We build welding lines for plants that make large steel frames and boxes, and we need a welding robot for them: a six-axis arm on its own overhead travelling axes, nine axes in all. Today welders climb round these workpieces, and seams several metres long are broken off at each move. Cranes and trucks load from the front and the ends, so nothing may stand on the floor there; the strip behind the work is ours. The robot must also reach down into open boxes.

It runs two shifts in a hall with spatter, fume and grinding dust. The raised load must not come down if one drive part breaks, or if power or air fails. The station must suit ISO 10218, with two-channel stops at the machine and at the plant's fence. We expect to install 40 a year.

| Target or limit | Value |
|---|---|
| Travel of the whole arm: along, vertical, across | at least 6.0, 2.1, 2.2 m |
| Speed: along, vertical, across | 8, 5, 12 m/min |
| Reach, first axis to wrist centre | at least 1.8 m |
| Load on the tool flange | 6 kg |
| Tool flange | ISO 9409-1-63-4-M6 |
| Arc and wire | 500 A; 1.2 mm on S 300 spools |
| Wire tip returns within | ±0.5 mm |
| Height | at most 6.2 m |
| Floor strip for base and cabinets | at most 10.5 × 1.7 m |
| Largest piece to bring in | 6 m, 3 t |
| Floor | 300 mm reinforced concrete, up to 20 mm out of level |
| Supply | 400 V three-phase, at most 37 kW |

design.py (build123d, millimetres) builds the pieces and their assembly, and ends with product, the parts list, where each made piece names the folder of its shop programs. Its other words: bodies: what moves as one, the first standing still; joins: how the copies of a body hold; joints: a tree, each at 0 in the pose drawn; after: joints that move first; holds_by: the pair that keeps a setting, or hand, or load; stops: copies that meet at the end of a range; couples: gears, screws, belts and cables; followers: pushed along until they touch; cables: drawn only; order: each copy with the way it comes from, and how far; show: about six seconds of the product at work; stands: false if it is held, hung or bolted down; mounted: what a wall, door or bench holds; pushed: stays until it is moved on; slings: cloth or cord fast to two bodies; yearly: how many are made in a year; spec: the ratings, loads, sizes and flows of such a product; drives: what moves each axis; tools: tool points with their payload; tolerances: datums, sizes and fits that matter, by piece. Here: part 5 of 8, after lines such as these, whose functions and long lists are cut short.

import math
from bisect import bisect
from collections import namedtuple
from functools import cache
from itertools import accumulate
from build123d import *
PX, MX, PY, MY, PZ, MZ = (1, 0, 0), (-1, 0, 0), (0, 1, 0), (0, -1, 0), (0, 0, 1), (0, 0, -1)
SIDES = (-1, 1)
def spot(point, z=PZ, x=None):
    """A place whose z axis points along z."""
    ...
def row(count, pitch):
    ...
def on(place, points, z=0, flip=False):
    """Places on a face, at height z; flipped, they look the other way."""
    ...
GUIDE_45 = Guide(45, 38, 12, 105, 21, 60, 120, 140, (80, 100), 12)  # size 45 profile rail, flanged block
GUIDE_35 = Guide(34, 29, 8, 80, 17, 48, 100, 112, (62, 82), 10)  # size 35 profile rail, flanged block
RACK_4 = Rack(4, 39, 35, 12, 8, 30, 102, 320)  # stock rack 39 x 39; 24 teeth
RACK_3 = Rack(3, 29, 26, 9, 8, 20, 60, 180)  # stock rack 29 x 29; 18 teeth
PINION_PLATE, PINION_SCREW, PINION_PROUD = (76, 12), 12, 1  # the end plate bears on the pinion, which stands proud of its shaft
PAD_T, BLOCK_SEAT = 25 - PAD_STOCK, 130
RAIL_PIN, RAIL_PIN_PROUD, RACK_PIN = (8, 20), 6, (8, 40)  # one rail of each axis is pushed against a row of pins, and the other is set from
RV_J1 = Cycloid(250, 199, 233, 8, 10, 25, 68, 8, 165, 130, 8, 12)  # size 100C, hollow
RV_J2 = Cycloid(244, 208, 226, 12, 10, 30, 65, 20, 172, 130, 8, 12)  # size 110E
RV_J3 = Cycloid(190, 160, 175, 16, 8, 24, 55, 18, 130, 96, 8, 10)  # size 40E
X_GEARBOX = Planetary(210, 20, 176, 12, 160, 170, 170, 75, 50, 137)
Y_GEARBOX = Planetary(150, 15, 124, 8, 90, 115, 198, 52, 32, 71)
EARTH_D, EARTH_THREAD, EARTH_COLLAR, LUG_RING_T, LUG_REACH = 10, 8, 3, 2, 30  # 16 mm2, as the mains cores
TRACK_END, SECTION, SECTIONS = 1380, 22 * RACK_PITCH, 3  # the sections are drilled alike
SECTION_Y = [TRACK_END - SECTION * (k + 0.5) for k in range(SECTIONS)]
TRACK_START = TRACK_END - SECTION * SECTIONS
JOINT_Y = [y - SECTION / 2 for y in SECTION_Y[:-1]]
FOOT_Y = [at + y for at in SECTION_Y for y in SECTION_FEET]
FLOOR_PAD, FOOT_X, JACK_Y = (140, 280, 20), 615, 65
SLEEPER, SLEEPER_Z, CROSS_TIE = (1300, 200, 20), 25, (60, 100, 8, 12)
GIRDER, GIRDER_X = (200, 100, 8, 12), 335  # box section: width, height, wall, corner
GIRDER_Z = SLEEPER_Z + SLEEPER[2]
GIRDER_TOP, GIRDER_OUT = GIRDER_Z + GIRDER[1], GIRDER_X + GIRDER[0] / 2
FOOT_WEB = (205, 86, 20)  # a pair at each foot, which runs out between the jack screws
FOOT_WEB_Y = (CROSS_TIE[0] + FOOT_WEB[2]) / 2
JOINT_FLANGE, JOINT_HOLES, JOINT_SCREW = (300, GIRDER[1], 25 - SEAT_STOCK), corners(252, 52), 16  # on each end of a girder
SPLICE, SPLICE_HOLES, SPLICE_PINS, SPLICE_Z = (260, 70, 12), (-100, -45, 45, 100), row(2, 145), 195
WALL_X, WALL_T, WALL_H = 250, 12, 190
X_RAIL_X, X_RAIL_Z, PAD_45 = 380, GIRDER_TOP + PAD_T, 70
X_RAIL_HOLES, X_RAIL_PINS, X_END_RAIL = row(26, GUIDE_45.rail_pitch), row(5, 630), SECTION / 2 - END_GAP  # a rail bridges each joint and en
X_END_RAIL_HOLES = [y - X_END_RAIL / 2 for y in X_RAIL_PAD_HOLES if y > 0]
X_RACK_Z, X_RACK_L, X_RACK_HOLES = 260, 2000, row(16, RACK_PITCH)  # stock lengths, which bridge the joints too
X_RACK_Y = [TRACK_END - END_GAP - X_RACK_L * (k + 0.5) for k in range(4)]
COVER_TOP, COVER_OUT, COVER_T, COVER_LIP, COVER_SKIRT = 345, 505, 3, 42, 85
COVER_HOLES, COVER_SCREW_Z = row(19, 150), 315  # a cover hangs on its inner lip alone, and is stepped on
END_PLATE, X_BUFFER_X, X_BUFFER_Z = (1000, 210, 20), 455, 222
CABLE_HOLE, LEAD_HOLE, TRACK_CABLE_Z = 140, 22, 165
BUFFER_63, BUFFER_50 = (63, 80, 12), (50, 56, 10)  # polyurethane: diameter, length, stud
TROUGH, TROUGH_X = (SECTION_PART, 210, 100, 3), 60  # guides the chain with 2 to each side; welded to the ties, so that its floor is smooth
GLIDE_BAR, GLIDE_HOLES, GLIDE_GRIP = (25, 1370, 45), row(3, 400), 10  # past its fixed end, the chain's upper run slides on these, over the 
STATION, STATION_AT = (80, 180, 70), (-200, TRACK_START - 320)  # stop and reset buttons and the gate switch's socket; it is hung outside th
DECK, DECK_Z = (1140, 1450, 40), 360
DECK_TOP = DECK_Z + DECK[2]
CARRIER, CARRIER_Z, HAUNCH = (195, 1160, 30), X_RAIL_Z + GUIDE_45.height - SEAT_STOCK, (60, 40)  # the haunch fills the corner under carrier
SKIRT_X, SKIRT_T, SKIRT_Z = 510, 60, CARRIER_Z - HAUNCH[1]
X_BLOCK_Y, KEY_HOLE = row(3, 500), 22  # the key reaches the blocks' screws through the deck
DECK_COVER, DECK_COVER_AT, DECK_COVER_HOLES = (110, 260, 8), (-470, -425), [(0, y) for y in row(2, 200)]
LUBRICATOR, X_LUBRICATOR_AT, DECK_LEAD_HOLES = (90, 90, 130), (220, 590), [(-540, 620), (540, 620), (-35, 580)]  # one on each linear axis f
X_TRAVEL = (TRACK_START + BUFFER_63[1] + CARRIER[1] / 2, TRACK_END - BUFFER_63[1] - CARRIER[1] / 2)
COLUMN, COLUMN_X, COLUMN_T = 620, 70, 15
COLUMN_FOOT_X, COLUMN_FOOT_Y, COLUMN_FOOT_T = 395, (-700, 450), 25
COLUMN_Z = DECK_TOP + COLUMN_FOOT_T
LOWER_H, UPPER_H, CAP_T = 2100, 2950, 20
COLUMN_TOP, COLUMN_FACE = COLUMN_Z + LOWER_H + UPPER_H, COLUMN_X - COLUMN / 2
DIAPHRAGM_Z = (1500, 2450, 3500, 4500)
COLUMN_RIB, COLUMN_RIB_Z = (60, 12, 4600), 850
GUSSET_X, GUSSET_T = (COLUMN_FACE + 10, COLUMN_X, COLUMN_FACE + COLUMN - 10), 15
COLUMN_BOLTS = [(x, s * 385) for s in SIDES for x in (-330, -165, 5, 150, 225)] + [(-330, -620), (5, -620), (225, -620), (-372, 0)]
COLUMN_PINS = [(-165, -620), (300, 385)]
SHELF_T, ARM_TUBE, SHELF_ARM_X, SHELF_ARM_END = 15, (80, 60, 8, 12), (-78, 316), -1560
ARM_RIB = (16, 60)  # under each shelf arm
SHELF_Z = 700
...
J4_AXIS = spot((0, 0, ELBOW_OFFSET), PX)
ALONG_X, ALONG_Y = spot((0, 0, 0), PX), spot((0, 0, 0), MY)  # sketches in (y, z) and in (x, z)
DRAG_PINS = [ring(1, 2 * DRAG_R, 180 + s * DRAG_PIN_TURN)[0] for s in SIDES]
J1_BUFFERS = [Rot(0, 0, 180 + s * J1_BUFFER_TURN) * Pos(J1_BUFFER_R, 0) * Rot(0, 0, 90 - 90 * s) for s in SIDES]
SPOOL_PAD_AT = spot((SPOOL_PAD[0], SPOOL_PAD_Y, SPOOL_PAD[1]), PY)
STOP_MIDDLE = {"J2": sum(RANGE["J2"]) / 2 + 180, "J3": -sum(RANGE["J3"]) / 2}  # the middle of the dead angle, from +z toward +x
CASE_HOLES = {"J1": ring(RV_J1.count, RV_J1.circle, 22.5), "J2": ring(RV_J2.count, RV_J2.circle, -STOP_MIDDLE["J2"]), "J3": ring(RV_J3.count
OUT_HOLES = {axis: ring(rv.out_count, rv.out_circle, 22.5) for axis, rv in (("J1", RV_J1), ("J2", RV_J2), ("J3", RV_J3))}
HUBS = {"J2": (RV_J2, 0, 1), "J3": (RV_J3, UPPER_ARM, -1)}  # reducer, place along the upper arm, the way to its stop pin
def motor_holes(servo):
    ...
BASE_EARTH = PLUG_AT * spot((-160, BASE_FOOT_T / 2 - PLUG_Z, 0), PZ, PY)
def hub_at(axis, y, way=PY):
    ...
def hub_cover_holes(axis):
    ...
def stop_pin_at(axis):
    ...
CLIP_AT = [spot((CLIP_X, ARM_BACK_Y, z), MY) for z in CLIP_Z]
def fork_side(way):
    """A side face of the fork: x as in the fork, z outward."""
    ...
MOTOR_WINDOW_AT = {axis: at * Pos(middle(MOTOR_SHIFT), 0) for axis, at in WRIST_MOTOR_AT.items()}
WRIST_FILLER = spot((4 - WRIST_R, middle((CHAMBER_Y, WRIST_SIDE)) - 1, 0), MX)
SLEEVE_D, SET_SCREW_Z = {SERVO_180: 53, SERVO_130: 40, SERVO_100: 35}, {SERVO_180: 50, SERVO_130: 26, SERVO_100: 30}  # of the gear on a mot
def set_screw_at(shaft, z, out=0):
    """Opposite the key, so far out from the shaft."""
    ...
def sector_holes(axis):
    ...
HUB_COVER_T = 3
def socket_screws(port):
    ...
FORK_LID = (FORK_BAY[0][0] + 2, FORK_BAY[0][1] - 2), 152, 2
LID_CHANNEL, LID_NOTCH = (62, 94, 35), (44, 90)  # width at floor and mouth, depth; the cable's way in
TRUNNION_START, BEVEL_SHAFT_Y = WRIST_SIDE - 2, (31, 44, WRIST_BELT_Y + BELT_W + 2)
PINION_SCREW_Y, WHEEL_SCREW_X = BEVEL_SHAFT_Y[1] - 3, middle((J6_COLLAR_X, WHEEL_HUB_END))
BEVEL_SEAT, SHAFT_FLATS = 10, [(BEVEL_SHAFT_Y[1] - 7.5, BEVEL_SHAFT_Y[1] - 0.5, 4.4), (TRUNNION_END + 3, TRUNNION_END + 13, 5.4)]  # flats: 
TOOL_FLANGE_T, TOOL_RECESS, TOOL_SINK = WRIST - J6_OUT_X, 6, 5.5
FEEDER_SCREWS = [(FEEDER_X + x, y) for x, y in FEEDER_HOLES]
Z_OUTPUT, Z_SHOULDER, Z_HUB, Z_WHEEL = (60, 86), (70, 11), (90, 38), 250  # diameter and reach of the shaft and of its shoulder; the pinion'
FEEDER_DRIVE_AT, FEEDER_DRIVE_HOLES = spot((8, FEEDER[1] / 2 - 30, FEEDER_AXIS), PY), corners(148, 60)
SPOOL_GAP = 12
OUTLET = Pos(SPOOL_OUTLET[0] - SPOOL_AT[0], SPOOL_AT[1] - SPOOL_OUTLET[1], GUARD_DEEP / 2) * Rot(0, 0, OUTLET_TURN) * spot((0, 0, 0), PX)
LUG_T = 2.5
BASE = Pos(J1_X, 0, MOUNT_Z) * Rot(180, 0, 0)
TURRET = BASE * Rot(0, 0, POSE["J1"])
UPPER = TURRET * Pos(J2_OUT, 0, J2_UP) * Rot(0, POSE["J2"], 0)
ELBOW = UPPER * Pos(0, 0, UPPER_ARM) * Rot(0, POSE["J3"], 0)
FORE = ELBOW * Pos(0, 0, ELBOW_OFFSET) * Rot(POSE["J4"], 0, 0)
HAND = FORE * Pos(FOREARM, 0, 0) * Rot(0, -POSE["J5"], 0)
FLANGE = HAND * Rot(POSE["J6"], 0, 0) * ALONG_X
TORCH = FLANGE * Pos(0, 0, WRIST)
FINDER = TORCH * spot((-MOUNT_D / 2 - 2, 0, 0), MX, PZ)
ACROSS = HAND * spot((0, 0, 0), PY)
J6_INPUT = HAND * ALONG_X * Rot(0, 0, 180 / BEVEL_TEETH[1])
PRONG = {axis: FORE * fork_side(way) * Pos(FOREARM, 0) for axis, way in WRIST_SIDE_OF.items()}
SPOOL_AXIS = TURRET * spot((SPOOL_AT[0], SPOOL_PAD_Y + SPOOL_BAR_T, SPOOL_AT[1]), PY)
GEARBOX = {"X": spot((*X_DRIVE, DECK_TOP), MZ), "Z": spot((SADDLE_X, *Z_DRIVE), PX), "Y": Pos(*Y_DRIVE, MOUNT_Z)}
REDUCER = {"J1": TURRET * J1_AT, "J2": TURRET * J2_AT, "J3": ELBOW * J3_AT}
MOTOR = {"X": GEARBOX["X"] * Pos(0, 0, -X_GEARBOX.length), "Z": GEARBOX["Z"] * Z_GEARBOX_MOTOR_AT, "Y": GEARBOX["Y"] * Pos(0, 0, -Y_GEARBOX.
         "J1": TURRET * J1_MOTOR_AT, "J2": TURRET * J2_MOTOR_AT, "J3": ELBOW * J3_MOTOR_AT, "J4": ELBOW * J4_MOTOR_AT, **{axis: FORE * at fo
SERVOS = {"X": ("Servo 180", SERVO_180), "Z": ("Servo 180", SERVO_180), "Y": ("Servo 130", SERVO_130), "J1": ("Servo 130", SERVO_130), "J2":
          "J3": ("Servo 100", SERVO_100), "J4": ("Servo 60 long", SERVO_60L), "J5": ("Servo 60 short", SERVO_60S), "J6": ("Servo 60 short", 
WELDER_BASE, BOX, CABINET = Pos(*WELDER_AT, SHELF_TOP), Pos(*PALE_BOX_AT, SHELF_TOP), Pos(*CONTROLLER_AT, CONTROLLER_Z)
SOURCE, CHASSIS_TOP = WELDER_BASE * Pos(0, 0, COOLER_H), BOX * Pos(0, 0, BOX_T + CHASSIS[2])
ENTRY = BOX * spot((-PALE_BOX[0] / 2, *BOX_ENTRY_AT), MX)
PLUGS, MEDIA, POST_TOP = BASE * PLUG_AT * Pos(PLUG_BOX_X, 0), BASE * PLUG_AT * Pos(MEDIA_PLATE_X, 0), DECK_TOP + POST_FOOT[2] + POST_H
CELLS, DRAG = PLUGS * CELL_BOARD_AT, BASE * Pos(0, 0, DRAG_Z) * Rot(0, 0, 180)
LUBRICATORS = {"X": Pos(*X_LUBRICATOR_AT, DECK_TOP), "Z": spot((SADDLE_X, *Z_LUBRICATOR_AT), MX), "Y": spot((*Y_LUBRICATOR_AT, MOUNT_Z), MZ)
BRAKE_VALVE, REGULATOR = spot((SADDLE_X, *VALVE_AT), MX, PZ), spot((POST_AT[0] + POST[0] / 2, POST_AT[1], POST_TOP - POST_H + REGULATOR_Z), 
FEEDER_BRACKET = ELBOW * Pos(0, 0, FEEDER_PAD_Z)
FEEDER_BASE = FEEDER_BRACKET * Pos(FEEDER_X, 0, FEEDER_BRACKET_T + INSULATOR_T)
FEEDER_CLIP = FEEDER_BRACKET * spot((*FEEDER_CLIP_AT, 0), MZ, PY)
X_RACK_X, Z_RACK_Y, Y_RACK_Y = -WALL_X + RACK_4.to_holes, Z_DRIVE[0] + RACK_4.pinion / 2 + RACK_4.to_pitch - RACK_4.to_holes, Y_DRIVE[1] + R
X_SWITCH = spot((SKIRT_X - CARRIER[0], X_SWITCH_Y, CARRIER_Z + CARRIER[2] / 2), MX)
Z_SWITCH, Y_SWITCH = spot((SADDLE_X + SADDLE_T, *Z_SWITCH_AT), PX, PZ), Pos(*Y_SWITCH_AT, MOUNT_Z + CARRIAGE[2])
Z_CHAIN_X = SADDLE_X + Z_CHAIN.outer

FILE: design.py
CHAINS = {"X": (Pos(TROUGH_X, X_LOOP_Y, DECK_Z - X_CHAIN.outer / 2) * Rot(0, 0, 90), X_CHAIN), "Z": (spot((Z_CHAIN_X - Z_CHAIN.outer / 2, *Z_LOOP), MX, MZ), Z_CHAIN),
          "Y": (Pos(*Y_LOOP, BEAM_Z[0] + TRAY[3] + Y_CHAIN.outer / 2) * Rot(0, 0, 180), Y_CHAIN)}  # the loop's centre; both runs go toward -x, the fixed one below
FIXED_END = {axis: at * Pos(-c.fixed - CHAIN_TAB / 2, 0, -c.outer / 2) for axis, (at, c) in CHAINS.items()}
MOVING_END = {axis: at * Pos(-c.moving - CHAIN_TAB / 2, 0, c.outer / 2) * Rot(180, 0, 0) for axis, (at, c) in CHAINS.items()}
FIXED_CLAMP = {axis: at * Pos(0, 0, CHAIN_WALL) for axis, at in FIXED_END.items()}
MOVING_CLAMP = {axis: at * Pos(0, 0, CHAIN_WALL) * Rot(0, 0, 180) for axis, at in MOVING_END.items()}
IN_DUCT = [spot((DUCT_X + DUCT[3], Z_LOOP[0], DUCT_Z + z), PX, PZ) for z in DUCT_CLAMPS]
IN_TRAY = [spot((x, y, BEAM_Z[0] + ROOT_TRAY[3]), PZ, MX) for x, y in ROOT_TRAY_CLAMPS]
BELT_Z = WRIST_BELT_Y - FORK_SIDE
PULLEY_Z = {"J4": J4_BELT_X - J4_REAR + J4_PLATE_T, "J5": BELT_Z, "J6": BELT_Z}
FAN_FACE, RESISTOR_BASE = BOX * spot((PALE_BOX[0] / 2 - BOX_END_T, *FAN_AT), MX), spot((*RESISTOR_AT, SHELF_Z), MZ)
FILTERS = [BOX * spot((PALE_BOX[0] / 2, *FAN_AT), PX), BOX * spot((VENT_AT[0], PALE_BOX[1] / 2, VENT_AT[1]), PY)]
ISOLATOR = BOX * spot((PALE_BOX[0] / 2, *MAIN_SWITCH_AT), PX)
COLUMN_HOLES = [Pos(COLUMN_X, 0, COLUMN_Z + COLUMN_CABLE_HOLE[1]) * Rot(0, 0, turn) * spot((COLUMN_CABLE_HOLE[0] - COLUMN_T / 2, -COLUMN / 2, 0), MY) for turn in (0, 180)]
EARTH_STUDS = [COLUMN_HOLES[0] * spot((95, -85, 0), PZ, MX), BOX * spot((-220, BOX_T - PALE_BOX[1] / 2, 200), PY), BOX * spot((-240, -120, PALE_BOX[2] + 3), MZ, PY),
               spot((DUCT_X + DUCT[3] + CLAMP_AXIS, COLUMN / 2, 900), PY, PZ)]  # column's foot, box, lid and column's back; one lead to a stud
BEAM_STUDS = [*[spot((SADDLE_X - CHAIN_POST[2], y, Z_CHAIN_Z), MX, PZ) for y in (405, 315)], spot((-620, BEAM_W / 2, 3285), PY), spot((-2000, BEAM_W / 2, 3400), PY, MX)]  # two on the saddle, two on the beam
CARRIAGE_STUDS = [spot((x, CARRIAGE[1] / 2, MOUNT_Z + CARRIAGE[2] / 2), PY, MZ) for x in (-2295, -3110)]
WALL_STUDS = [spot((WALL_X, y + 70, 270), MX, MY) for y in SECTION_Y]
EYES = [Pos(*EYE_AT, BEAM_Z[1]), spot((BEAM_TIP - BEAM_FLOOR_T, EYE_AT[1], END_EYE_Z), MX, PZ)]
BELLOWS = Pos(SADDLE_X, 0, COLUMN_Z), Pos(SADDLE_X, 0, COLUMN_TOP) * Rot(180, 0, 0)


def pair(ys, place):
    """On both sides of the track, at each y."""
    return [Pos(0, y, 0) * Rot(0, 0, turn) * place for y in ys for turn in (180, 0)]


def along(places, ys, z):
    return [at for place in places for at in on(place, [(0, y) for y in ys], z)]


def lifted(places, z):
    return [place * Pos(0, 0, z) for place in places]


def on_column(x, y, z):
    return spot((x, y, z), MX, MY)


def under_beam(x, y, z):
    return spot((x, y, z), MZ, MY)


def column_walls(z):
    return [Pos(COLUMN_X, 0, z) * Rot(0, 0, 90 * k) * spot((-COLUMN_T / 2, COLUMN_T - COLUMN / 2, 0), MY) for k in range(4)]


def servo(axis):
    (name, m), at = SERVOS[axis], MOTOR[axis]
    return {f"{name} stator": [at], f"{name} brake": [at], f"{name} encoder" if axis != "Y" else "Y servo encoder": [at], f"{axis} motor screw": on(at, motor_holes(m), -m.ear, flip=True)}


def rotor(axis):
    """With the set screw of the gear or pulley on its shaft."""
    (name, m), at = SERVOS[axis], MOTOR[axis]
    screw = ("Gear set screw", SET_SCREW_Z[m], 6) if m in SET_SCREW_Z else ("Pulley set screw", PULLEY_Z[axis] + BELT_W / 2, 5)
    return {f"{name} rotor": [at], screw[0]: [at * set_screw_at(m.shaft, *screw[1:])]}


def held_pinion(axis, shaft_end):
    at = GEARBOX[axis] * Pos(0, 0, shaft_end + PINION_PROUD)
    return {f"{axis} gearbox output": [GEARBOX[axis]], f"{axis} pinion": lifted([at], 1 - RACK_4.width), "Pinion plate": [at], "Pinion plate screw": lifted([at], PINION_PLATE[1])}


def on_clamps(*clamps):
    return along(clamps, CHAIN_HOLES, CLAMP[2])


def switch(place):
    return {"Limit switch": [place], "Switch screw": on(place, [(x, 0) for x in SWITCH_HOLES], 12)}


def lubricator(axis):
    return {"Lubricator": [LUBRICATORS[axis]], "Lubricator screw": on(LUBRICATORS[axis], lugs(LUBRICATOR), LUG_T)}


def earthed(studs):
    return {"Earth stud": studs, "Earth lug": lifted(studs, EARTH_COLLAR), "Earth nut": lifted(studs, EARTH_COLLAR + LUG_RING_T)}


def pinned(rails, guide, pins, racks, rack_holes):
    return {"Rail pin": [at for rail in rails for at in on(rail, rail_pins(guide, pins), RAIL_PIN_PROUD - RAIL_PIN[1])],
            "Rack pin": [at for rack in racks for at in on(rack, rack_pins(rack_holes), RAIL_PIN_PROUD - RAIL_PIN[1])]}


def clips(places):
    return {"Harness clip": places, "Clip screw": lifted(places, CLIP_T)}


def merged(*parts):
    return {name: [at for part in parts for at in part.get(name, [])] for part in parts for name in part}


def case_screws(axis, rv, through_sector):
    under = (0, 1, rv.count - 1, 2, rv.count - 2)[:len(sector_holes(axis))]
    return on(REDUCER[axis], [p for k, p in enumerate(CASE_HOLES[axis]) if (k in under) == through_sector], rv.flange + STOP_T * through_sector)


X_SEATS, X_RAILS = (pair(ys, Pos(X_RAIL_X, 0, X_RAIL_Z)) for ys in (SECTION_Y, JOINT_Y))
X_END_RAILS = [Pos(s * X_RAIL_X, y, X_RAIL_Z) * Rot(0, 0, turn) * Pos(0, X_END_RAIL / 2) for y, turn in ((SECTION_Y[0], 0), (SECTION_Y[-1], 180)) for s in SIDES]
X_RAIL_SCREWS = [along(rails, ys, GUIDE_45.rail_grip) for rails, ys in ((X_END_RAILS[:2], X_END_RAIL_HOLES), (X_RAILS, X_RAIL_HOLES), (X_END_RAILS[2:], X_END_RAIL_HOLES))]
X_RACKS = [Pos(X_RACK_X, y, X_RACK_Z) for y in X_RACK_Y]
GIRDER_ENDS = {end: [spot((s * GIRDER_X, y + end * (SECTION / 2 - JOINT_FLANGE[2]), GIRDER_Z + GIRDER[1] / 2), (0, end, 0)) for y in SECTION_Y for s in SIDES] for end in SIDES}
GLIDE_BARS = on(Pos(TROUGH_X, JOINT_Y[1]), GLIDE_AT, GIRDER_TOP + TROUGH[3])
Z_RAILS, Z_RACK = [on_column(Z_SEAT_X, s * Z_RAIL_Y, Z_RAIL_Z) for s in SIDES], [on_column(Z_SEAT_X, Z_RACK_Y, Z_RACK_Z)]
Y_RAILS, Y_RACK = [under_beam(Y_RAIL_X, s * Y_RAIL_Y, Y_SEAT_Z) for s in SIDES], [under_beam(Y_RACK_X, Y_RACK_Y, Y_SEAT_Z)]
Z_SEATS, Y_SEATS = (along(rails, row(2, len(ys) // 2 * g.rail_pitch), 0) for rails, ys, g in ((Z_RAILS, Z_RAIL_HOLES, GUIDE_45), (Y_RAILS, Y_RAIL_HOLES, GUIDE_35)))
SPLICES = pair(JOINT_Y, spot((WALL_X, 0, SPLICE_Z), MX))
Y_STOPS = [Pos(x, s * Y_STOP_Y, BEAM_FLOOR_Z - Y_STOP[2]) * Rot(0, 0, turn) for x, turn in zip(Y_STOP_X, (0, 180)) for s in SIDES]
Z_STOP_Z = (SADDLE_Z[0] - Z_TRAVEL - BUFFER_63[1], SADDLE_Z[1] + Z_TRAVEL + BUFFER_63[1])
BEAM_FACES = (BEAM_T - BEAM_W / 2, BEAM_W / 2)

TRACK = merged(earthed(WALL_STUDS), pinned(X_SEATS[::2], GUIDE_45, X_RAIL_PINS, X_RACKS, X_RACK_HOLES), {
    "Floor pad": pair(FOOT_Y, Pos(FOOT_X, 0, 0)),
    "Hold-down stud": pair(FOOT_Y, Pos(FOOT_X, 0, 90)),
    "Hold-down nut": pair(FOOT_Y, Pos(FOOT_X, 0, GIRDER_Z)),
    "Jack screw": [at for s in SIDES for at in pair(FOOT_Y, Pos(FOOT_X, s * JACK_Y, FLOOR_PAD[2] + 100))],
    "Sleeper": [Pos(0, y, SLEEPER_Z) for y in FOOT_Y],
    "Cross tie": [Pos(0, y, GIRDER_Z) * Rot(0, 0, -90) for y in FOOT_Y],
    "Foot web": pair([y + s * FOOT_WEB_Y for y in FOOT_Y for s in SIDES], spot((GIRDER_OUT, FOOT_WEB[2] / 2, GIRDER_Z), MY)),
    "Track girder": [Pos(s * GIRDER_X, y, GIRDER_Z) for y in SECTION_Y for s in SIDES],
    "Track wall": pair(SECTION_Y, spot((WALL_X, 0, GIRDER_TOP + WALL_H / 2), PX)),
    "Joint flange": GIRDER_ENDS[1],
    "Tapped joint flange": GIRDER_ENDS[-1],
    "Joint screw": [at for flange in GIRDER_ENDS[1][2:] for at in on(flange, JOINT_HOLES, flip=True)],
    "X rail pad": lifted(X_SEATS, -PAD_T),
    "X rack pad": [Pos(X_RACK_X, y, X_RACK_Z - PAD_T) for y in SECTION_Y],
    "Track end plate": [spot((0, y, GIRDER_Z + END_PLATE[1] / 2), MY) for y in (TRACK_END + END_PLATE[2], TRACK_START)],
    "X limit cam": [spot((WALL_X + WALL_T, X_SWITCH_Y + y, X_SWITCH.position.Z), PX) for y in X_TRAVEL[::-1]],
    "Splice plate": SPLICES,
    "Splice screw": [at for place in SPLICES for at in on(place, [(x, 0) for x in SPLICE_HOLES], SPLICE[2])],
    "Splice dowel": [at for place in SPLICES for at in on(place, [(x, 0) for x in SPLICE_PINS], -WALL_T)],
    "X rail": X_RAILS,
    "X end rail": X_END_RAILS,
    "X rail screw": sum(X_RAIL_SCREWS, []),
    "X rack": X_RACKS,
    "X rack screw": along(X_RACKS, X_RACK_HOLES, RACK_4.grip),
    "X buffer": [spot((s * X_BUFFER_X, y, X_BUFFER_Z), way) for y, way in ((TRACK_END, MY), (TRACK_START, PY)) for s in SIDES],
    "Track cover": pair(SECTION_Y, Pos(WALL_X, 0, COVER_TOP)),
    "Track cover screw": [at for y in COVER_HOLES for at in pair(SECTION_Y, spot((WALL_X - COVER_T, y, COVER_SCREW_Z), MX))],
    "Chain trough": [Pos(TROUGH_X, y, GIRDER_TOP) for y in SECTION_Y],
    "Glide bar": GLIDE_BARS,
    "Glide bar screw": along(GLIDE_BARS, GLIDE_HOLES, GLIDE_GRIP),
    "Cable grommet": [spot((TROUGH_X, TRACK_START - END_PLATE[2], TRACK_CABLE_Z), MY)],
    "Energy chain fixed end": [FIXED_END["X"]],
    "Mains clamp": [FIXED_CLAMP["X"]],
    "Chain anchor screw": on_clamps(FIXED_CLAMP["X"]),
    "Chain anchor nut": [spot((TROUGH_X + x, X_CHAIN_FIXED_Y, GIRDER_TOP), MZ) for x in CHAIN_HOLES],
    "Fence station": [Pos(*STATION_AT)],
})
PLATFORM = merged(servo("X"), switch(X_SWITCH), lubricator("X"), earthed(EARTH_STUDS), pinned(Z_SEATS[:2], GUIDE_45, Z_RAIL_PINS, Z_RACK, LONG_RACK_HOLES), {
    "Runner block 45": pair(X_BLOCK_Y, Pos(X_RAIL_X, 0, X_RAIL_Z)),
    "Block carrier": pair([0], Pos(CARRIER_X, 0, CARRIER_Z)),
    "Carrier haunch": pair([0], Pos(SKIRT_X - HAUNCH[0] / 2, 0, SKIRT_Z)),
    "Skirt": pair([0], spot((SKIRT_X, 0, SKIRT_Z + SKIRT_H / 2), PX)),
    "X block screw": [at for x, y in CARRIER_HOLES for at in pair([0], Pos(CARRIER_X + x, y, CARRIER_Z + CARRIER[2]))],
    "Platform deck": [Pos(0, 0, DECK_Z)],
    "Mains clamp": [MOVING_CLAMP["X"]],
    "X chain screw": on_clamps(MOVING_CLAMP["X"]),
    "Deck cover": [Pos(*DECK_COVER_AT, DECK_TOP)],
    "Deck cover screw": on(Pos(*DECK_COVER_AT, DECK_TOP), DECK_COVER_HOLES, DECK_COVER[2]),
    "Lead grommet": [Pos(x, y, DECK_TOP) for x, y in DECK_LEAD_HOLES],
    "X gearbox case": [GEARBOX["X"]],
    "X gearbox screw": on(GEARBOX["X"], X_GEARBOX_HOLES, -X_GEARBOX.flange_t, flip=True),
    "Column foot": [Pos(0, 0, DECK_TOP)],
    "Column screw": [Pos(x, y, COLUMN_Z) for x, y in COLUMN_BOLTS],
    "Column dowel": [Pos(x, y, DECK_TOP - COLUMN_FOOT_T) for x, y in COLUMN_PINS],

    "Lower column plate": column_walls(COLUMN_Z + LOWER_H / 2),
    "Upper column plate": column_walls(COLUMN_TOP - UPPER_H / 2),
    "Column diaphragm": [Pos(COLUMN_X, 0, z) for z in DIAPHRAGM_Z],
    "Column cap": [Pos(COLUMN_X, 0, COLUMN_TOP)],
    "Column rib": [Pos(COLUMN_X, s * (COLUMN + COLUMN_RIB[0]) / 2, COLUMN_RIB_Z + COLUMN_RIB[2] / 2) * spot((-COLUMN_RIB[1] / 2, 0, 0), PX) for s in SIDES],
    "Front gusset": [spot((x + GUSSET_T / 2, -COLUMN / 2, COLUMN_Z), MX, MY) for x in GUSSET_X],
    "Rear gusset": [spot((x - GUSSET_T / 2, COLUMN / 2, COLUMN_Z), PX) for x in GUSSET_X],
    "Z rail pad": lifted(Z_SEATS, -PAD_T),
    "Z rack pad": lifted(Z_RACK, -PAD_T),
    "Z limit cam": [spot((COLUMN_FACE, Z_SWITCH_AT[0], Z_SWITCH_AT[1] + s * Z_TRAVEL), MX, PZ) for s in SIDES],
    "Stop lug": [Pos(COLUMN_FACE, Z_BUFFER_AT[1], z) * Rot(0, 0, 90) for z in (Z_STOP_Z[0] - STOP_LUG[2], Z_STOP_Z[1])],
    "Z buffer": [spot((*Z_BUFFER_AT, z), way) for z, way in zip(Z_STOP_Z, (PZ, MZ))],
    "Chain anchor post": [spot((Z_CHAIN_X, Z_LOOP[0], Z_CHAIN_Z), PX)],
    "Energy chain fixed end": [FIXED_END["Z"]],
    "Energy chain moving end": [MOVING_END["X"]],
    "Cable grommet": COLUMN_HOLES,
    "Column duct": [spot((DUCT_X, Z_LOOP[0], DUCT_Z), PX)],
    "Line clamp": [FIXED_CLAMP["Z"], *IN_DUCT],
    "Line clamp screw": on_clamps(*IN_DUCT),
    "Chain anchor screw": on_clamps(FIXED_CLAMP["Z"]),
    "Z rail": Z_RAILS,
    "Z rail screw": along(Z_RAILS, Z_RAIL_HOLES, GUIDE_45.rail_grip),
    "Z rack": Z_RACK,
    "Z rack screw": along(Z_RACK, LONG_RACK_HOLES, RACK_4.grip),
    "Lower bellows": [BELLOWS[0]],
    "Upper bellows": [BELLOWS[1]],
    "Bellows screw": [at for end in BELLOWS for at in on(end, [(-BELLOWS_TAB / 2, y) for y in BELLOWS_HOLES], BELLOWS_T)],
    "Shelf arm": [Pos(x, middle(SHELF_ARM_Y), SHELF_Z - ARM_TUBE[1]) for x in SHELF_ARM_X],
    "Arm rib": [spot((x - ARM_RIB[0] / 2, middle(SHELF_ARM_Y), SHELF_Z - ARM_TUBE[1] - ARM_RIB[1] / 2), PX, PZ) for x in SHELF_ARM_X],
    "Shelf tie": [Pos(middle(SHELF_ARM_X), SHELF_ARM_END + ARM_TUBE[0] / 2 + 10, SHELF_Z - ARM_TUBE[1]) * Rot(0, 0, 90)],
    "Arm end plate": [spot((x, SHELF_ARM_END, SHELF_Z), MY) for x in SHELF_ARM_X],
    "Shelf bearer": [Pos(middle(BEARER_X), y, SHELF_Z) * Rot(0, 0, -90) for y in BEARER_Y],
    "Welder shelf": [Pos(*map(middle, WELDER_SHELF), SHELF_Z)],
    "Box shelf": [Pos(*map(middle, BOX_SHELF), SHELF_Z)],
    "Controller shelf": [Pos(*map(middle, CONTROLLER_SHELF), CONTROLLER_Z - SHELF_T)],
    "Shelf screw": [Pos(x, y, SHELF_TOP) for x, y in WELDER_SHELF_HOLES + BOX_SHELF_HOLES] + [Pos(x, y, CONTROLLER_Z) for x, y in CONTROLLER_SHELF_HOLES],
    "Retaining tab": [WELDER_BASE * at for at in pair(TAB_Y, spot((WELDER[0] / 2, 0, 0), PX)) + [spot((FRONT_TAB_X, -WELDER[1] / 2, 0), MY)]],
    "Tab screw": [WELDER_BASE * at for at in pair(TAB_Y, spot((WELDER[0] / 2 + TAB[2], 0, TAB_HOLE), PX))],
    "Cooler case": [WELDER_BASE], "Cooler front": [WELDER_BASE], "Cooler grille": [WELDER_BASE],
    "Welding source case": [SOURCE], "Welding source front": [SOURCE], "Welding source grille": [SOURCE],
    "Welding source panel": [SOURCE * spot((0, 45 - WELDER[1] / 2, WELDER[2] - 95), MY)],
    "Welding source cover": [SOURCE * Pos(0, 25 - WELDER[1] / 2, WELDER[2] + 15)],
    "Welding source plug": [SOURCE * at * Pos(0, 0, SOCKET_H) for at in SOURCE_SOCKETS[1:]],
    "Cooler cap": [WELDER_BASE * spot((0, -WELDER[1] / 2, COOLER_H - 17), MY)],
    "Controller cabinet": [CABINET],
    "Controller door": [CABINET * Pos(CONTROLLER[0] / 2 + 13, 0, 30)],
    "Controller isolator": [CABINET * spot((CONTROLLER[0] / 2 - 65, -CONTROLLER[1] / 2, CONTROLLER[2] - 115), MY)],
    "Controller screw": on(CABINET, CONTROLLER_HOLES, 6),
    "Box body": [BOX],
    "Box entry end": [BOX * spot((-PALE_BOX[0] / 2, 0, 0), PX)],
    "Box plain end": [BOX * spot((PALE_BOX[0] / 2 - BOX_END_T, 0, 0), PX)],
    "Box lid": lifted([BOX], PALE_BOX[2]), "Lid gasket": lifted([BOX], PALE_BOX[2]), "Lid pull": [BOX * Pos(*LID_PULL_AT, PALE_BOX[2] + 3 + BOX_T)],
    "Lid screw": [BOX * at for at in pair(LID_HOLES, spot((PALE_BOX[0] / 2 + BOX_T, 0, LID_SCREW_Z), PX))],
    "Chassis plate": [BOX * Pos(0, 0, BOX_T)],
    "Box screw": on(CHASSIS_TOP, BOX_HOLES),
    **{piece: on(CHASSIS_TOP, [unit.at for unit in units]) for piece, units in (("Servo drive", DRIVES), ("Contactor", CONTACTORS), ("Power supply", [SUPPLY]), ("Safety relay", [RELAY]), ("Terminal block", [TERMINALS]))},
    "Unit screw": on(CHASSIS_TOP, UNIT_HOLES, LUG_T),
    "Interface board": on(CHASSIS_TOP, [IO_BOARD_AT], SPACER_H),
    "Board spacer": on(CHASSIS_TOP * Pos(*IO_BOARD_AT), IO_BOARD_HOLES),
    "Board screw": on(CHASSIS_TOP * Pos(*IO_BOARD_AT), IO_BOARD_HOLES, SPACER_H + BOARD_T),
    "Cable entry": [ENTRY],
    "Entry screw": on(ENTRY, [(s * (BOX_ENTRY[0] / 2 + 10), 0) for s in SIDES], 16),
    "Stop button": [BOX * spot((PALE_BOX[0] / 2, *STOP_BUTTON_AT), PX)],
    "Filter fan": [FAN_FACE],
    "Vent filter": FILTERS,
    "Fan screw": on(FILTERS[0], FAN_HOLES, FILTER[2]),
    "Filter screw": on(FILTERS[1], FAN_HOLES, FILTER[2]),
    "Filter nut": on(FILTERS[1], FAN_HOLES, -BOX_T, flip=True),
    "Main switch": [ISOLATOR],
    "Main switch screw": on(ISOLATOR, MAIN_SWITCH_HOLES, 4),
    "Braking resistor": [RESISTOR_BASE],
    "Resistor screw": on(RESISTOR_BASE, lugs(RESISTOR), LUG_T),
    "Post foot": [Pos(*POST_AT, DECK_TOP)],
    "Cleaner post": [Pos(POST_AT[0], POST_AT[1] + POST[1] / 2, POST_TOP - POST_H / 2) * Rot(90, 0, 0)],
    "Post head": [Pos(*POST_AT, POST_TOP)],
    "Post screw": on(Pos(*POST_AT, DECK_TOP), POST_FOOT_HOLES, POST_FOOT[2]),
    "Torch cleaner": [Pos(*POST_AT, POST_TOP + POST_HEAD[2])],
    "Cleaner screw": on(Pos(*POST_AT, POST_TOP), POST_HEAD_HOLES, flip=True),
    "Air regulator": [REGULATOR],
    "Regulator screw": on(REGULATOR, REGULATOR_HOLES, LUG_T),
})
BEAM = merged(servo("Z"), switch(Z_SWITCH), lubricator("Z"), earthed(BEAM_STUDS), pinned(Y_SEATS[:2], GUIDE_35, Y_RAIL_PINS, Y_RACK, LONG_RACK_HOLES), {
    "Runner block 45": [on_column(Z_SEAT_X, s * Z_RAIL_Y, z) for z in Z_BLOCK_Z for s in SIDES],
    "Saddle plate": [spot((SADDLE_X, 0, SADDLE_MID), PX)],
    "Z block screw": [spot((SADDLE_X, y, z), MX) for y, z in Z_BLOCK_SCREWS],
    "Rail brake": [on_column(Z_SEAT_X, s * Z_RAIL_Y, BRAKE_Z) for s in SIDES],
    "Rail brake screw": [spot((SADDLE_X, y, z), MX) for y, z in BRAKE_SCREWS],
    "Brake valve": [BRAKE_VALVE],
    "Valve screw": on(BRAKE_VALVE, lugs(VALVE), LUG_T),
    "Striker": [Pos(SADDLE_X + SADDLE_T + STRIKER[1] / 2, Z_BUFFER_AT[1], z) * Rot(0, 0, 90) for z in (SADDLE_Z[0], SADDLE_Z[1] - STRIKER[2])],
    "Chain driver post": [spot((SADDLE_X - CHAIN_POST[2], Z_LOOP[0], Z_CHAIN_Z), PX)],
    "Z chain screw": [spot((SADDLE_X - CHAIN_POST[2], Z_LOOP[0] + y, Z_CHAIN_Z), MX) for y in CHAIN_HOLES],
    "Saddle guard": [spot((SADDLE_X + GUARD_W / 2, y, SADDLE_MID), MY) for y in (-SADDLE_W / 2, SADDLE_W / 2 + GUARD_T)],
    "Guard screw": [spot((SADDLE_X + SADDLE_T / 2, s * (SADDLE_W / 2 + GUARD_T), SADDLE_MID + z), (0, s, 0)) for s in SIDES for z in GUARD_HOLES],
    "Bellows screw": lifted(SADDLE_BELLOWS_SCREWS, BELLOWS_T),
    "Z gearbox case": [GEARBOX["Z"]],
    "Z gearbox screw": on(GEARBOX["Z"], Z_GEARBOX_HOLES, -20, flip=True),
    "Lead grommet": [spot((SADDLE_X, y, z), MX) for y, z in Z_LEAD_AT],
    "Beam flange": [spot((BEAM_ROOT, 0, middle(FLANGE_Z)), PX)],
    "Flange screw": [spot((BEAM_ROOT, y, z), MX) for y, z in FLANGE_BOLTS],
    "Flange dowel": [spot((SADDLE_X + 25, y, z), MX) for y, z in FLANGE_PINS],
    "Root side plate": [spot((middle(ROOT_X), y, BEAM_Z[0]), MY) for y in BEAM_FACES],
    "Tip side plate": [spot((middle(TIP_X), y, BEAM_Z[0]), MY) for y in BEAM_FACES],
    "Root chord plate": [Pos(middle(ROOT_X), 0, z) for z in (BEAM_FLOOR_Z, BEAM_Z[1] - BEAM_FLOOR_T)],
    "Tip chord plate": [Pos(middle(TIP_X), 0, z) for z in (BEAM_FLOOR_Z, BEAM_Z[1] - BEAM_FLOOR_T)],
    "Beam diaphragm": [spot((x, 0, middle((BEAM_FLOOR_Z, BEAM_Z[1]))), PX) for x in BEAM_DIAPHRAGM_X],
    "Beam end plate": [spot((BEAM_TIP - BEAM_FLOOR_T, 0, middle(BEAM_Z)), PX)],
    "Side rib": [spot((BEAM_ROOT, s * BEAM_W / 2, z - s * SIDE_RIB[2] / 2), (0, 0, s)) for s in SIDES for z in SIDE_RIB_Z],
    "Top rib": [spot((BEAM_ROOT, y, BEAM_Z[1]), MY) for y in BEAM_FACES],
    "Eye bolt": EYES,
    "Eye bolt nut": [at * spot((0, 0, -BEAM_FLOOR_T), MZ) for at in EYES],
    "Y rail pad": lifted(Y_SEATS, -PAD_T),
    "Y rack pad": lifted(Y_RACK, -PAD_T),
    "Y limit cam": [spot((Y_SWITCH_AT[0] + x + s * (Y_TRIP + CAM[0] / 2), Y_SWITCH_AT[1], BEAM_FLOOR_Z), MZ) for s, x in zip(SIDES, Y_TRAVEL)],
    "Y stop": Y_STOPS,
    "Y buffer": [at * spot((Y_STOP[0] / 2, 0, 32), PX) for at in Y_STOPS],
    "Y rail": Y_RAILS,
    "Y rail screw": along(Y_RAILS, Y_RAIL_HOLES, GUIDE_35.rail_grip),
    "Y rack": Y_RACK,
    "Y rack screw": along(Y_RACK, LONG_RACK_HOLES, RACK_3.grip),
    "Chain tray": [Pos(TRAY_X, (BEAM_W + TRAY[1]) / 2, BEAM_Z[0]) * Rot(0, 0, 90)],
    "Root tray": [Pos(ROOT_TRAY_X, (BEAM_W + ROOT_TRAY[1]) / 2, BEAM_Z[0]) * Rot(0, 0, 90)],
    "Tray screw": [spot((x, BEAM_W / 2 + TRAY[3], TRAY_SCREW_Z), PY) for x in [TRAY_X + x for x in TRAY_HOLES] + ROOT_TRAY_HOLES],
    "Energy chain fixed end": [FIXED_END["Y"]],
    "Energy chain moving end": [MOVING_END["Z"]],
    "Line clamp": [MOVING_CLAMP["Z"], FIXED_CLAMP["Y"], *IN_TRAY],
    "Line clamp screw": on_clamps(*IN_TRAY),
    "Chain driver nut": on_clamps(MOVING_CLAMP["Z"]),
    "Chain anchor screw": on_clamps(FIXED_CLAMP["Y"]),
    "Chain anchor nut": [spot((Y_CHAIN_FIXED_X, Y_LOOP[1] + y, BEAM_Z[0]), MZ) for y in CHAIN_HOLES],
})
CROSS_CARRIAGE = merged(servo("Y"), switch(Y_SWITCH), lubricator("Y"), earthed(CARRIAGE_STUDS), {
    "Runner block 35": [under_beam(x, s * Y_RAIL_Y, Y_SEAT_Z) for s in SIDES for x in Y_BLOCK_X],
    "Carriage plate": [spot((CARRIAGE_X, 0, MOUNT_Z + CARRIAGE[2]), MZ)],
    "Y block screw": [spot((x, y, MOUNT_Z), MZ) for x, y in Y_BLOCK_SCREWS],
    "Y gearbox case": [GEARBOX["Y"]],
    "Y gearbox screw": on(GEARBOX["Y"], Y_GEARBOX_HOLES, -Y_GEARBOX.flange_t, flip=True),
    "Chain driver": [Pos(Y_CHAIN_MOVING_X, 0, MOUNT_Z) * Rot(0, 0, 90)],
    "Driver screw": [spot((Y_CHAIN_MOVING_X + x, y, MOUNT_Z - DRIVER_T), MZ) for x, y in DRIVER_HOLES],
    "Y chain screw": [Pos(Y_CHAIN_MOVING_X, Y_LOOP[1] + y, MOUNT_Z + DRIVER_H + DRIVER_T) for y in CHAIN_HOLES],
    "Energy chain moving end": [MOVING_END["Y"]],
    "Line clamp": [MOVING_CLAMP["Y"]],
    "Chain driver nut": on_clamps(MOVING_CLAMP["Y"]),
    "Arm base": [BASE],
    "Base screw": on(BASE, BASE_BOLTS, BASE_FOOT_T),
    "Base dowel": on(BASE, BASE_PINS, -20),
    "Lead grommet": [spot((*Y_LEAD_AT, MOUNT_Z), MZ)],
    "J1 cable tube": [BASE * Pos(0, 0, BASE_DECK)],
    "J1 reducer carrier": [BASE * J1_AT],
    "J1 carrier screw": on(BASE, OUT_HOLES["J1"], BASE_DECK, flip=True),
    "Drag pin": on(BASE, DRAG_PINS, DRAG_Z),
    "J1 stop sector": lifted([BASE], DRAG_Z),
    "J1 sector screw": on(BASE, J1_SECTOR_HOLES, DRAG_Z + DRAG_PLATE),
    "J1 buffer": lifted([BASE * at for at in J1_BUFFERS], DRAG_Z),
    "J1 buffer screw": [BASE * at * Pos(*J1_BUFFER_HOLE, DRAG_Z + J1_BUFFER[2]) for at in J1_BUFFERS],
    "Earth lug": [BASE * BASE_EARTH],
    "Earth screw": lifted([BASE * BASE_EARTH], LUG_RING_T),
    "Plug box": [PLUGS],
    "Plug box screw": on(PLUGS, PLUG_BOX_HOLES, PLUG_BOX[2]),
    "Power socket": on(PLUGS, [POWER_SOCKET.at], PLUG_BOX[2]),
    "Signal socket": on(PLUGS, [SIGNAL_SOCKET.at], PLUG_BOX[2]),
    "Battery board": on(CELLS, [(0, 0)], PLUG_POCKET[2] - SPACER_H, flip=True),
    "Board spacer": on(CELLS, CELL_BOARD_HOLES, PLUG_POCKET[2], flip=True),
    "Board screw": on(CELLS, CELL_BOARD_HOLES, PLUG_POCKET[2] - SPACER_H - BOARD_T, flip=True),
    "Media plate": [MEDIA],
    "Media plate screw": on(MEDIA, MEDIA_PLATE_HOLES, MEDIA_PLATE[2]),
    "Welding socket": on(MEDIA, [WELDING_SOCKET.at], MEDIA_PLATE[2]),
    "Base socket": on(MEDIA, [FEEDER_SOCKET], MEDIA_PLATE[2]),
    "Hose coupling": on(MEDIA, COUPLINGS, MEDIA_PLATE[2]),
    "Socket screw": on(PLUGS, socket_screws(POWER_SOCKET) + socket_screws(SIGNAL_SOCKET), PLUG_BOX[2] + 3) + on(MEDIA, socket_screws(WELDING_SOCKET), MEDIA_PLATE[2] + 3),
})
ON_TURRET = merged(servo("J1"), servo("J2"), {
    "Turret": [TURRET],
    "J1 reducer case": [REDUCER["J1"] * Rot(0, 0, 22.5)],
    "J1 O-ring": lifted([REDUCER["J1"]], -4),
    "J1 case screw": on(REDUCER["J1"], CASE_HOLES["J1"], RV_J1.flange),
    "J1 stop dog": on(REDUCER["J1"], [(DRAG_R, 0)]),
    "J1 tube seal": [TURRET * spot((0, 0, 230), MZ)],
    "J1 motor seal": [TURRET * spot((-J1_OFFSET, 0, 242), MZ)],
    "J2 reducer case": [REDUCER["J2"] * Rot(0, 0, -STOP_MIDDLE["J2"])],
    "J2 O-ring": lifted([REDUCER["J2"]], -4),
    "J2 case screw": case_screws("J2", RV_J2, False),
    "J2 stop sector": [REDUCER["J2"] * Pos(0, 0, RV_J2.flange) * Rot(0, 0, -STOP_MIDDLE["J2"])],
    "J2 sector screw": case_screws("J2", RV_J2, True),
    "J2 motor seal": lifted([REDUCER["J2"]], -33),
    "Grease plug": on(TURRET, GREASE_HOLES["J1"], J1_GREASE_Z) + on(MOTOR["J2"], GREASE_HOLES["J2"], flip=True),
    "Spool bracket": [TURRET * spot((SPOOL_AT[0], SPOOL_PAD_Y + SPOOL_BAR_T, SPOOL_AT[1]), MY)],
    "Spool bracket screw": on(TURRET * SPOOL_PAD_AT, [(x, 0) for x in SPOOL_PAD_HOLES], SPOOL_BAR_T),
    "Spool guard": [SPOOL_AXIS], "Wire outlet": [SPOOL_AXIS * OUTLET], "Outlet screw": on(SPOOL_AXIS * OUTLET, OUTLET_HOLES, -2, flip=True),
    "Hose holder": [TURRET * spot((SPOOL_PAD[0] - 32, SPOOL_PAD_Y + SPOOL_BAR_T / 2, HOLDER_Z), MX, PZ)],
    "Spool guard screw": on(SPOOL_AXIS, [(x, -z) for x, z in SPOOL_GUARD_HOLES], 2),
    "Spool spindle": [SPOOL_AXIS],
    "Spindle screw": on(SPOOL_AXIS, [(0, 0)], -SPOOL_BAR_T, flip=True),
})
ON_UPPER_ARM = {
    "Upper arm": [UPPER],
    "J2 reducer carrier": [UPPER * hub_at("J2", J2_FACE, MY)],
    "J3 reducer carrier": [UPPER * hub_at("J3", J3_FACE, MY)],
    **{f"{axis} carrier screw": on(UPPER * hub_at(axis, HUB_SEAT_Y, MY), OUT_HOLES[axis]) for axis in HUBS},
    **{f"{axis} hub cover": [UPPER * hub_at(axis, ARM_BACK_Y, MY)] for axis in HUBS},
    "Hub cover screw": [at for axis in HUBS for at in on(UPPER * hub_at(axis, ARM_BACK_Y, MY), hub_cover_holes(axis), HUB_COVER_T)],
    **{f"{axis} stop {part}": [UPPER * stop_pin_at(axis)] for axis in HUBS for part in ("sleeve", "bush")},
    **{f"{axis} stop pin": lifted([UPPER * stop_pin_at(axis)], STOP_SLEEVE[axis][1]) for axis in HUBS},
    **clips([UPPER * at for at in CLIP_AT]),
}

ON_ELBOW = merged(servo("J3"), servo("J4"), clips([FEEDER_CLIP]), {
    "Elbow housing": [ELBOW],
    "J3 reducer case": [REDUCER["J3"] * Rot(0, 0, -STOP_MIDDLE["J3"] - 180 / RV_J3.count)],
    "J3 O-ring": lifted([REDUCER["J3"]], -4),
    "J3 case screw": case_screws("J3", RV_J3, False),
    "J3 stop sector": [REDUCER["J3"] * Pos(0, 0, RV_J3.flange) * Rot(0, 0, -STOP_MIDDLE["J3"])],
    "J3 sector screw": case_screws("J3", RV_J3, True),
    "J3 motor seal": lifted([REDUCER["J3"]], -29),
    "Grease plug": on(MOTOR["J3"], GREASE_HOLES["J3"], flip=True),
    "J4 gear case": [ELBOW * J4_AXIS],
    "J4 case screw": on(ELBOW * J4_AXIS, J4_FIXED_HOLES, J4_WALL[0], flip=True),
    "J4 seal": lifted([ELBOW * J4_AXIS], J4_FLANGE[0] + 6),
    "J4 motor plate": lifted([ELBOW * J4_AXIS], J4_REAR - J4_PLATE_T),
    "J4 window plug": on(ELBOW * J4_AXIS, [J4_WINDOW_AT], J4_REAR - J4_PLATE_T, flip=True),
    "J4 plate screw": on(ELBOW * J4_AXIS, J4_PLATE_HOLES, J4_REAR - J4_PLATE_T, flip=True),
    "J4 belt": lifted([ELBOW * J4_AXIS], J4_BELT_X),
    "Feeder bracket": [FEEDER_BRACKET],
    "Feeder bracket screw": on(FEEDER_BRACKET, FEEDER_PAD_HOLES, FEEDER_BRACKET_T),
    "Feeder insulator": lifted([FEEDER_BASE], -INSULATOR_T),
    "Feeder screw": on(FEEDER_BRACKET, FEEDER_SCREWS, flip=True),
    "Wire feeder case": [FEEDER_BASE],
    "Wire feeder drive": [FEEDER_BASE * FEEDER_DRIVE_AT],
    "Feeder drive screw": on(FEEDER_BASE * FEEDER_DRIVE_AT, FEEDER_DRIVE_HOLES, 12),
})
ON_FOREARM = merged(servo("J5"), servo("J6"), {
    "Forearm": [FORE],
    "J4 gear output": [FORE * ALONG_X],
    "J4 guide tube": lifted([FORE * ALONG_X], J4_FLANGE[1]),
    "J4 output screw": on(FORE * ALONG_X, J4_OUT_HOLES, J4_FLANGE[0], flip=True),
    "Fork": [FORE],
    "Fork screw": on(FORE * ALONG_X, FORK_HOLES, FORK_X - FORK_FLANGE[2], flip=True),
    "Wrist motor plate": [MOTOR[axis] for axis in PRONG],
    "Motor plate screw": [at for axis in PRONG for at in on(FORE * MOTOR_WINDOW_AT[axis], MOTOR_PLATE_HOLES, MOTOR_PLATE[2])],
    "J5 gear case": [PRONG["J5"]],
    "J5 case screw": on(PRONG["J5"], J5_CASE_HOLES, J5_SEAT - FORK_SIDE + 12),
    **{f"{axis} belt": lifted([at], BELT_Z) for axis, at in PRONG.items()},
    "Wrist bearing outer ring": lifted([ACROSS], TRUNNION_END - WRIST_BEARING[2]),
    "Fork cover": [FORE * fork_side(way) for way in SIDES],
    "Fork cover screw": [at for way in SIDES for at in on(FORE * fork_side(way), FORK_COVER_HOLES, 8)],
    "Fork lid": [FORE * spot((middle(FORK_LID[0]), 0, FORK_LID_Z + LID_CHANNEL[2]), MZ, PY)],
    "Fork lid screw": on(FORE, FORK_LID_HOLES, FORK_LID_Z - FORK_LID[2], flip=True),
})
SHAFT_BEARINGS = [ACROSS * Pos(0, 0, z) for z in (TRUNNION_START, TRUNNION_END - SHAFT_BEARING[2])]
ON_WRIST = {
    "Wrist body": [HAND],
    "J5 gear output": [HAND * fork_side(-1)],
    "J5 output screw": on(ACROSS, J5_OUT_HOLES, YOKE_Y[0]),
    "J5 dowel": on(ACROSS, [J5_PIN], -WRIST_SIDE - 3),
    "Wrist plug": on(ACROSS, J5_OUT_HOLES, CHAMBER_Y) + [HAND * WRIST_FILLER * Pos(0, 0, -1)],
    "J6 seal": lifted([HAND * ALONG_X], CHAMBER_X - J6_SEAL[2]),
    "Wrist trunnion": [ACROSS],
    "Trunnion screw": on(ACROSS, TRUNNION_HOLES, WRIST_SIDE + TRUNNION_FLANGE[1]),
    "Wrist bearing inner ring": lifted([ACROSS], TRUNNION_END - WRIST_BEARING[2]),
    "Shaft bearing outer ring": SHAFT_BEARINGS,
    "Bevel shaft seal": on(ACROSS, [(0, 0)], SHAFT_SEAL_Y + SHAFT_SEAL[2], flip=True),
    "J6 gear case": [HAND * ALONG_X],
    "J6 case screw": on(HAND * ALONG_X, J6_CASE_HOLES, WRIST_NOSE + 12),
}
ON_FLANGE = {
    "J6 gear output": [FLANGE],
    "Tool flange": lifted([FLANGE], J6_OUT_X),
    "Tool flange screw": on(FLANGE, J6_OUT_HOLES, WRIST - TOOL_SINK),
    "Tool dowel": on(TORCH, [TOOL_PIN], -6),
    "Torch mount": [TORCH], "Torch neck": [TORCH],
    "Torch screw": on(TORCH, TOOL_HOLES, 10),
    "Finder spacer": [FINDER * Pos(middle(FINDER_HOLES), 0)],
    "Seam finder": lifted([FINDER], FINDER_SPACER[2]),
    "Finder screw": on(FINDER, [(x, 0) for x in FINDER_HOLES], FINDER_SPACER[2] + FINDER_BACK - 1),
}
LAYOUT = {
    "track": TRACK, "platform": PLATFORM, "beam": BEAM, "carriage": CROSS_CARRIAGE, "turret": ON_TURRET, "upper arm": ON_UPPER_ARM, "elbow": ON_ELBOW, "forearm": ON_FOREARM, "wrist": ON_WRIST, "flange": ON_FLANGE,
    "X pinion": held_pinion("X", X_GEARBOX.reach),
    "Z pinion": held_pinion("Z", Z_OUTPUT[1]),
    "Y pinion": {"Y gearbox output": [GEARBOX["Y"]], "Y pinion": lifted([GEARBOX["Y"]], Y_GEARBOX.reach - RACK_3.width + 1)},
    **{f"{axis} rotor": {**rotor(axis), f"{axis} gearbox input": [MOTOR[axis]]} for axis in GEARBOX},
    "J1 sun": {"J1 reducer sun": [REDUCER["J1"]], "J1 centre gear": [TURRET * Pos(0, 0, J1_GEAR_Z[0])]},
    "J1 rotor": {**rotor("J1"), "J1 pinion": [MOTOR["J1"]]},
    **{f"{axis} rotor": {**rotor(axis), f"{axis} reducer input": [MOTOR[axis]]} for axis in HUBS},
    "J4 input": {"J4 gear input": [ELBOW * J4_AXIS], "J4 driven pulley": lifted([ELBOW * J4_AXIS], J4_BELT_X), "Pulley set screw": [ELBOW * J4_AXIS * set_screw_at(J4_SHAFT, J4_BELT_X + BELT_W / 2, 5)]},
    "J4 rotor": {**rotor("J4"), "J4 motor pulley": lifted([MOTOR["J4"]], PULLEY_Z["J4"])},
    "J5 input": {"J5 gear input": [PRONG["J5"]], "J5 driven pulley": lifted([PRONG["J5"]], BELT_Z), "Pulley set screw": [PRONG["J5"] * set_screw_at(8, BELT_Z + BELT_W / 2, 5)]},
    **{f"{axis} rotor": {**rotor(axis), "Wrist motor pulley": lifted([MOTOR[axis]], BELT_Z)} for axis in PRONG},
    "J6 shaft": {"Bevel shaft": [ACROSS], "Bevel pinion": [ACROSS], "Shaft bearing inner ring": SHAFT_BEARINGS, "J6 driven pulley": lifted([ACROSS], WRIST_BELT_Y),
                 "Pinion set screw": [ACROSS * spot((SHAFT_FLATS[0][2] + 6, 0, PINION_SCREW_Y), PX)], "Pulley set screw": [ACROSS * spot((SHAFT_FLATS[1][2] + 5, 0, WRIST_BELT_Y - 6), PX)]},
    "J6 input": {"J6 gear input": [J6_INPUT], "Bevel wheel": [J6_INPUT], "Wheel set screw": [J6_INPUT * set_screw_at(J6_COLLAR, WHEEL_SCREW_X, 5)]},
    "spool": {"Spool hub": [SPOOL_AXIS], "Wire spool": lifted([SPOOL_AXIS], SPOOL_GAP), "Spool knob": lifted([SPOOL_AXIS], SPOOL_GAP + SPOOL[1])},
    "J1 stop": {"Drag slider": [DRAG], "Drag tooth": on(DRAG, [(DRAG_R, 0)], DRAG_T)},
}
PLACES = merged(*LAYOUT.values())
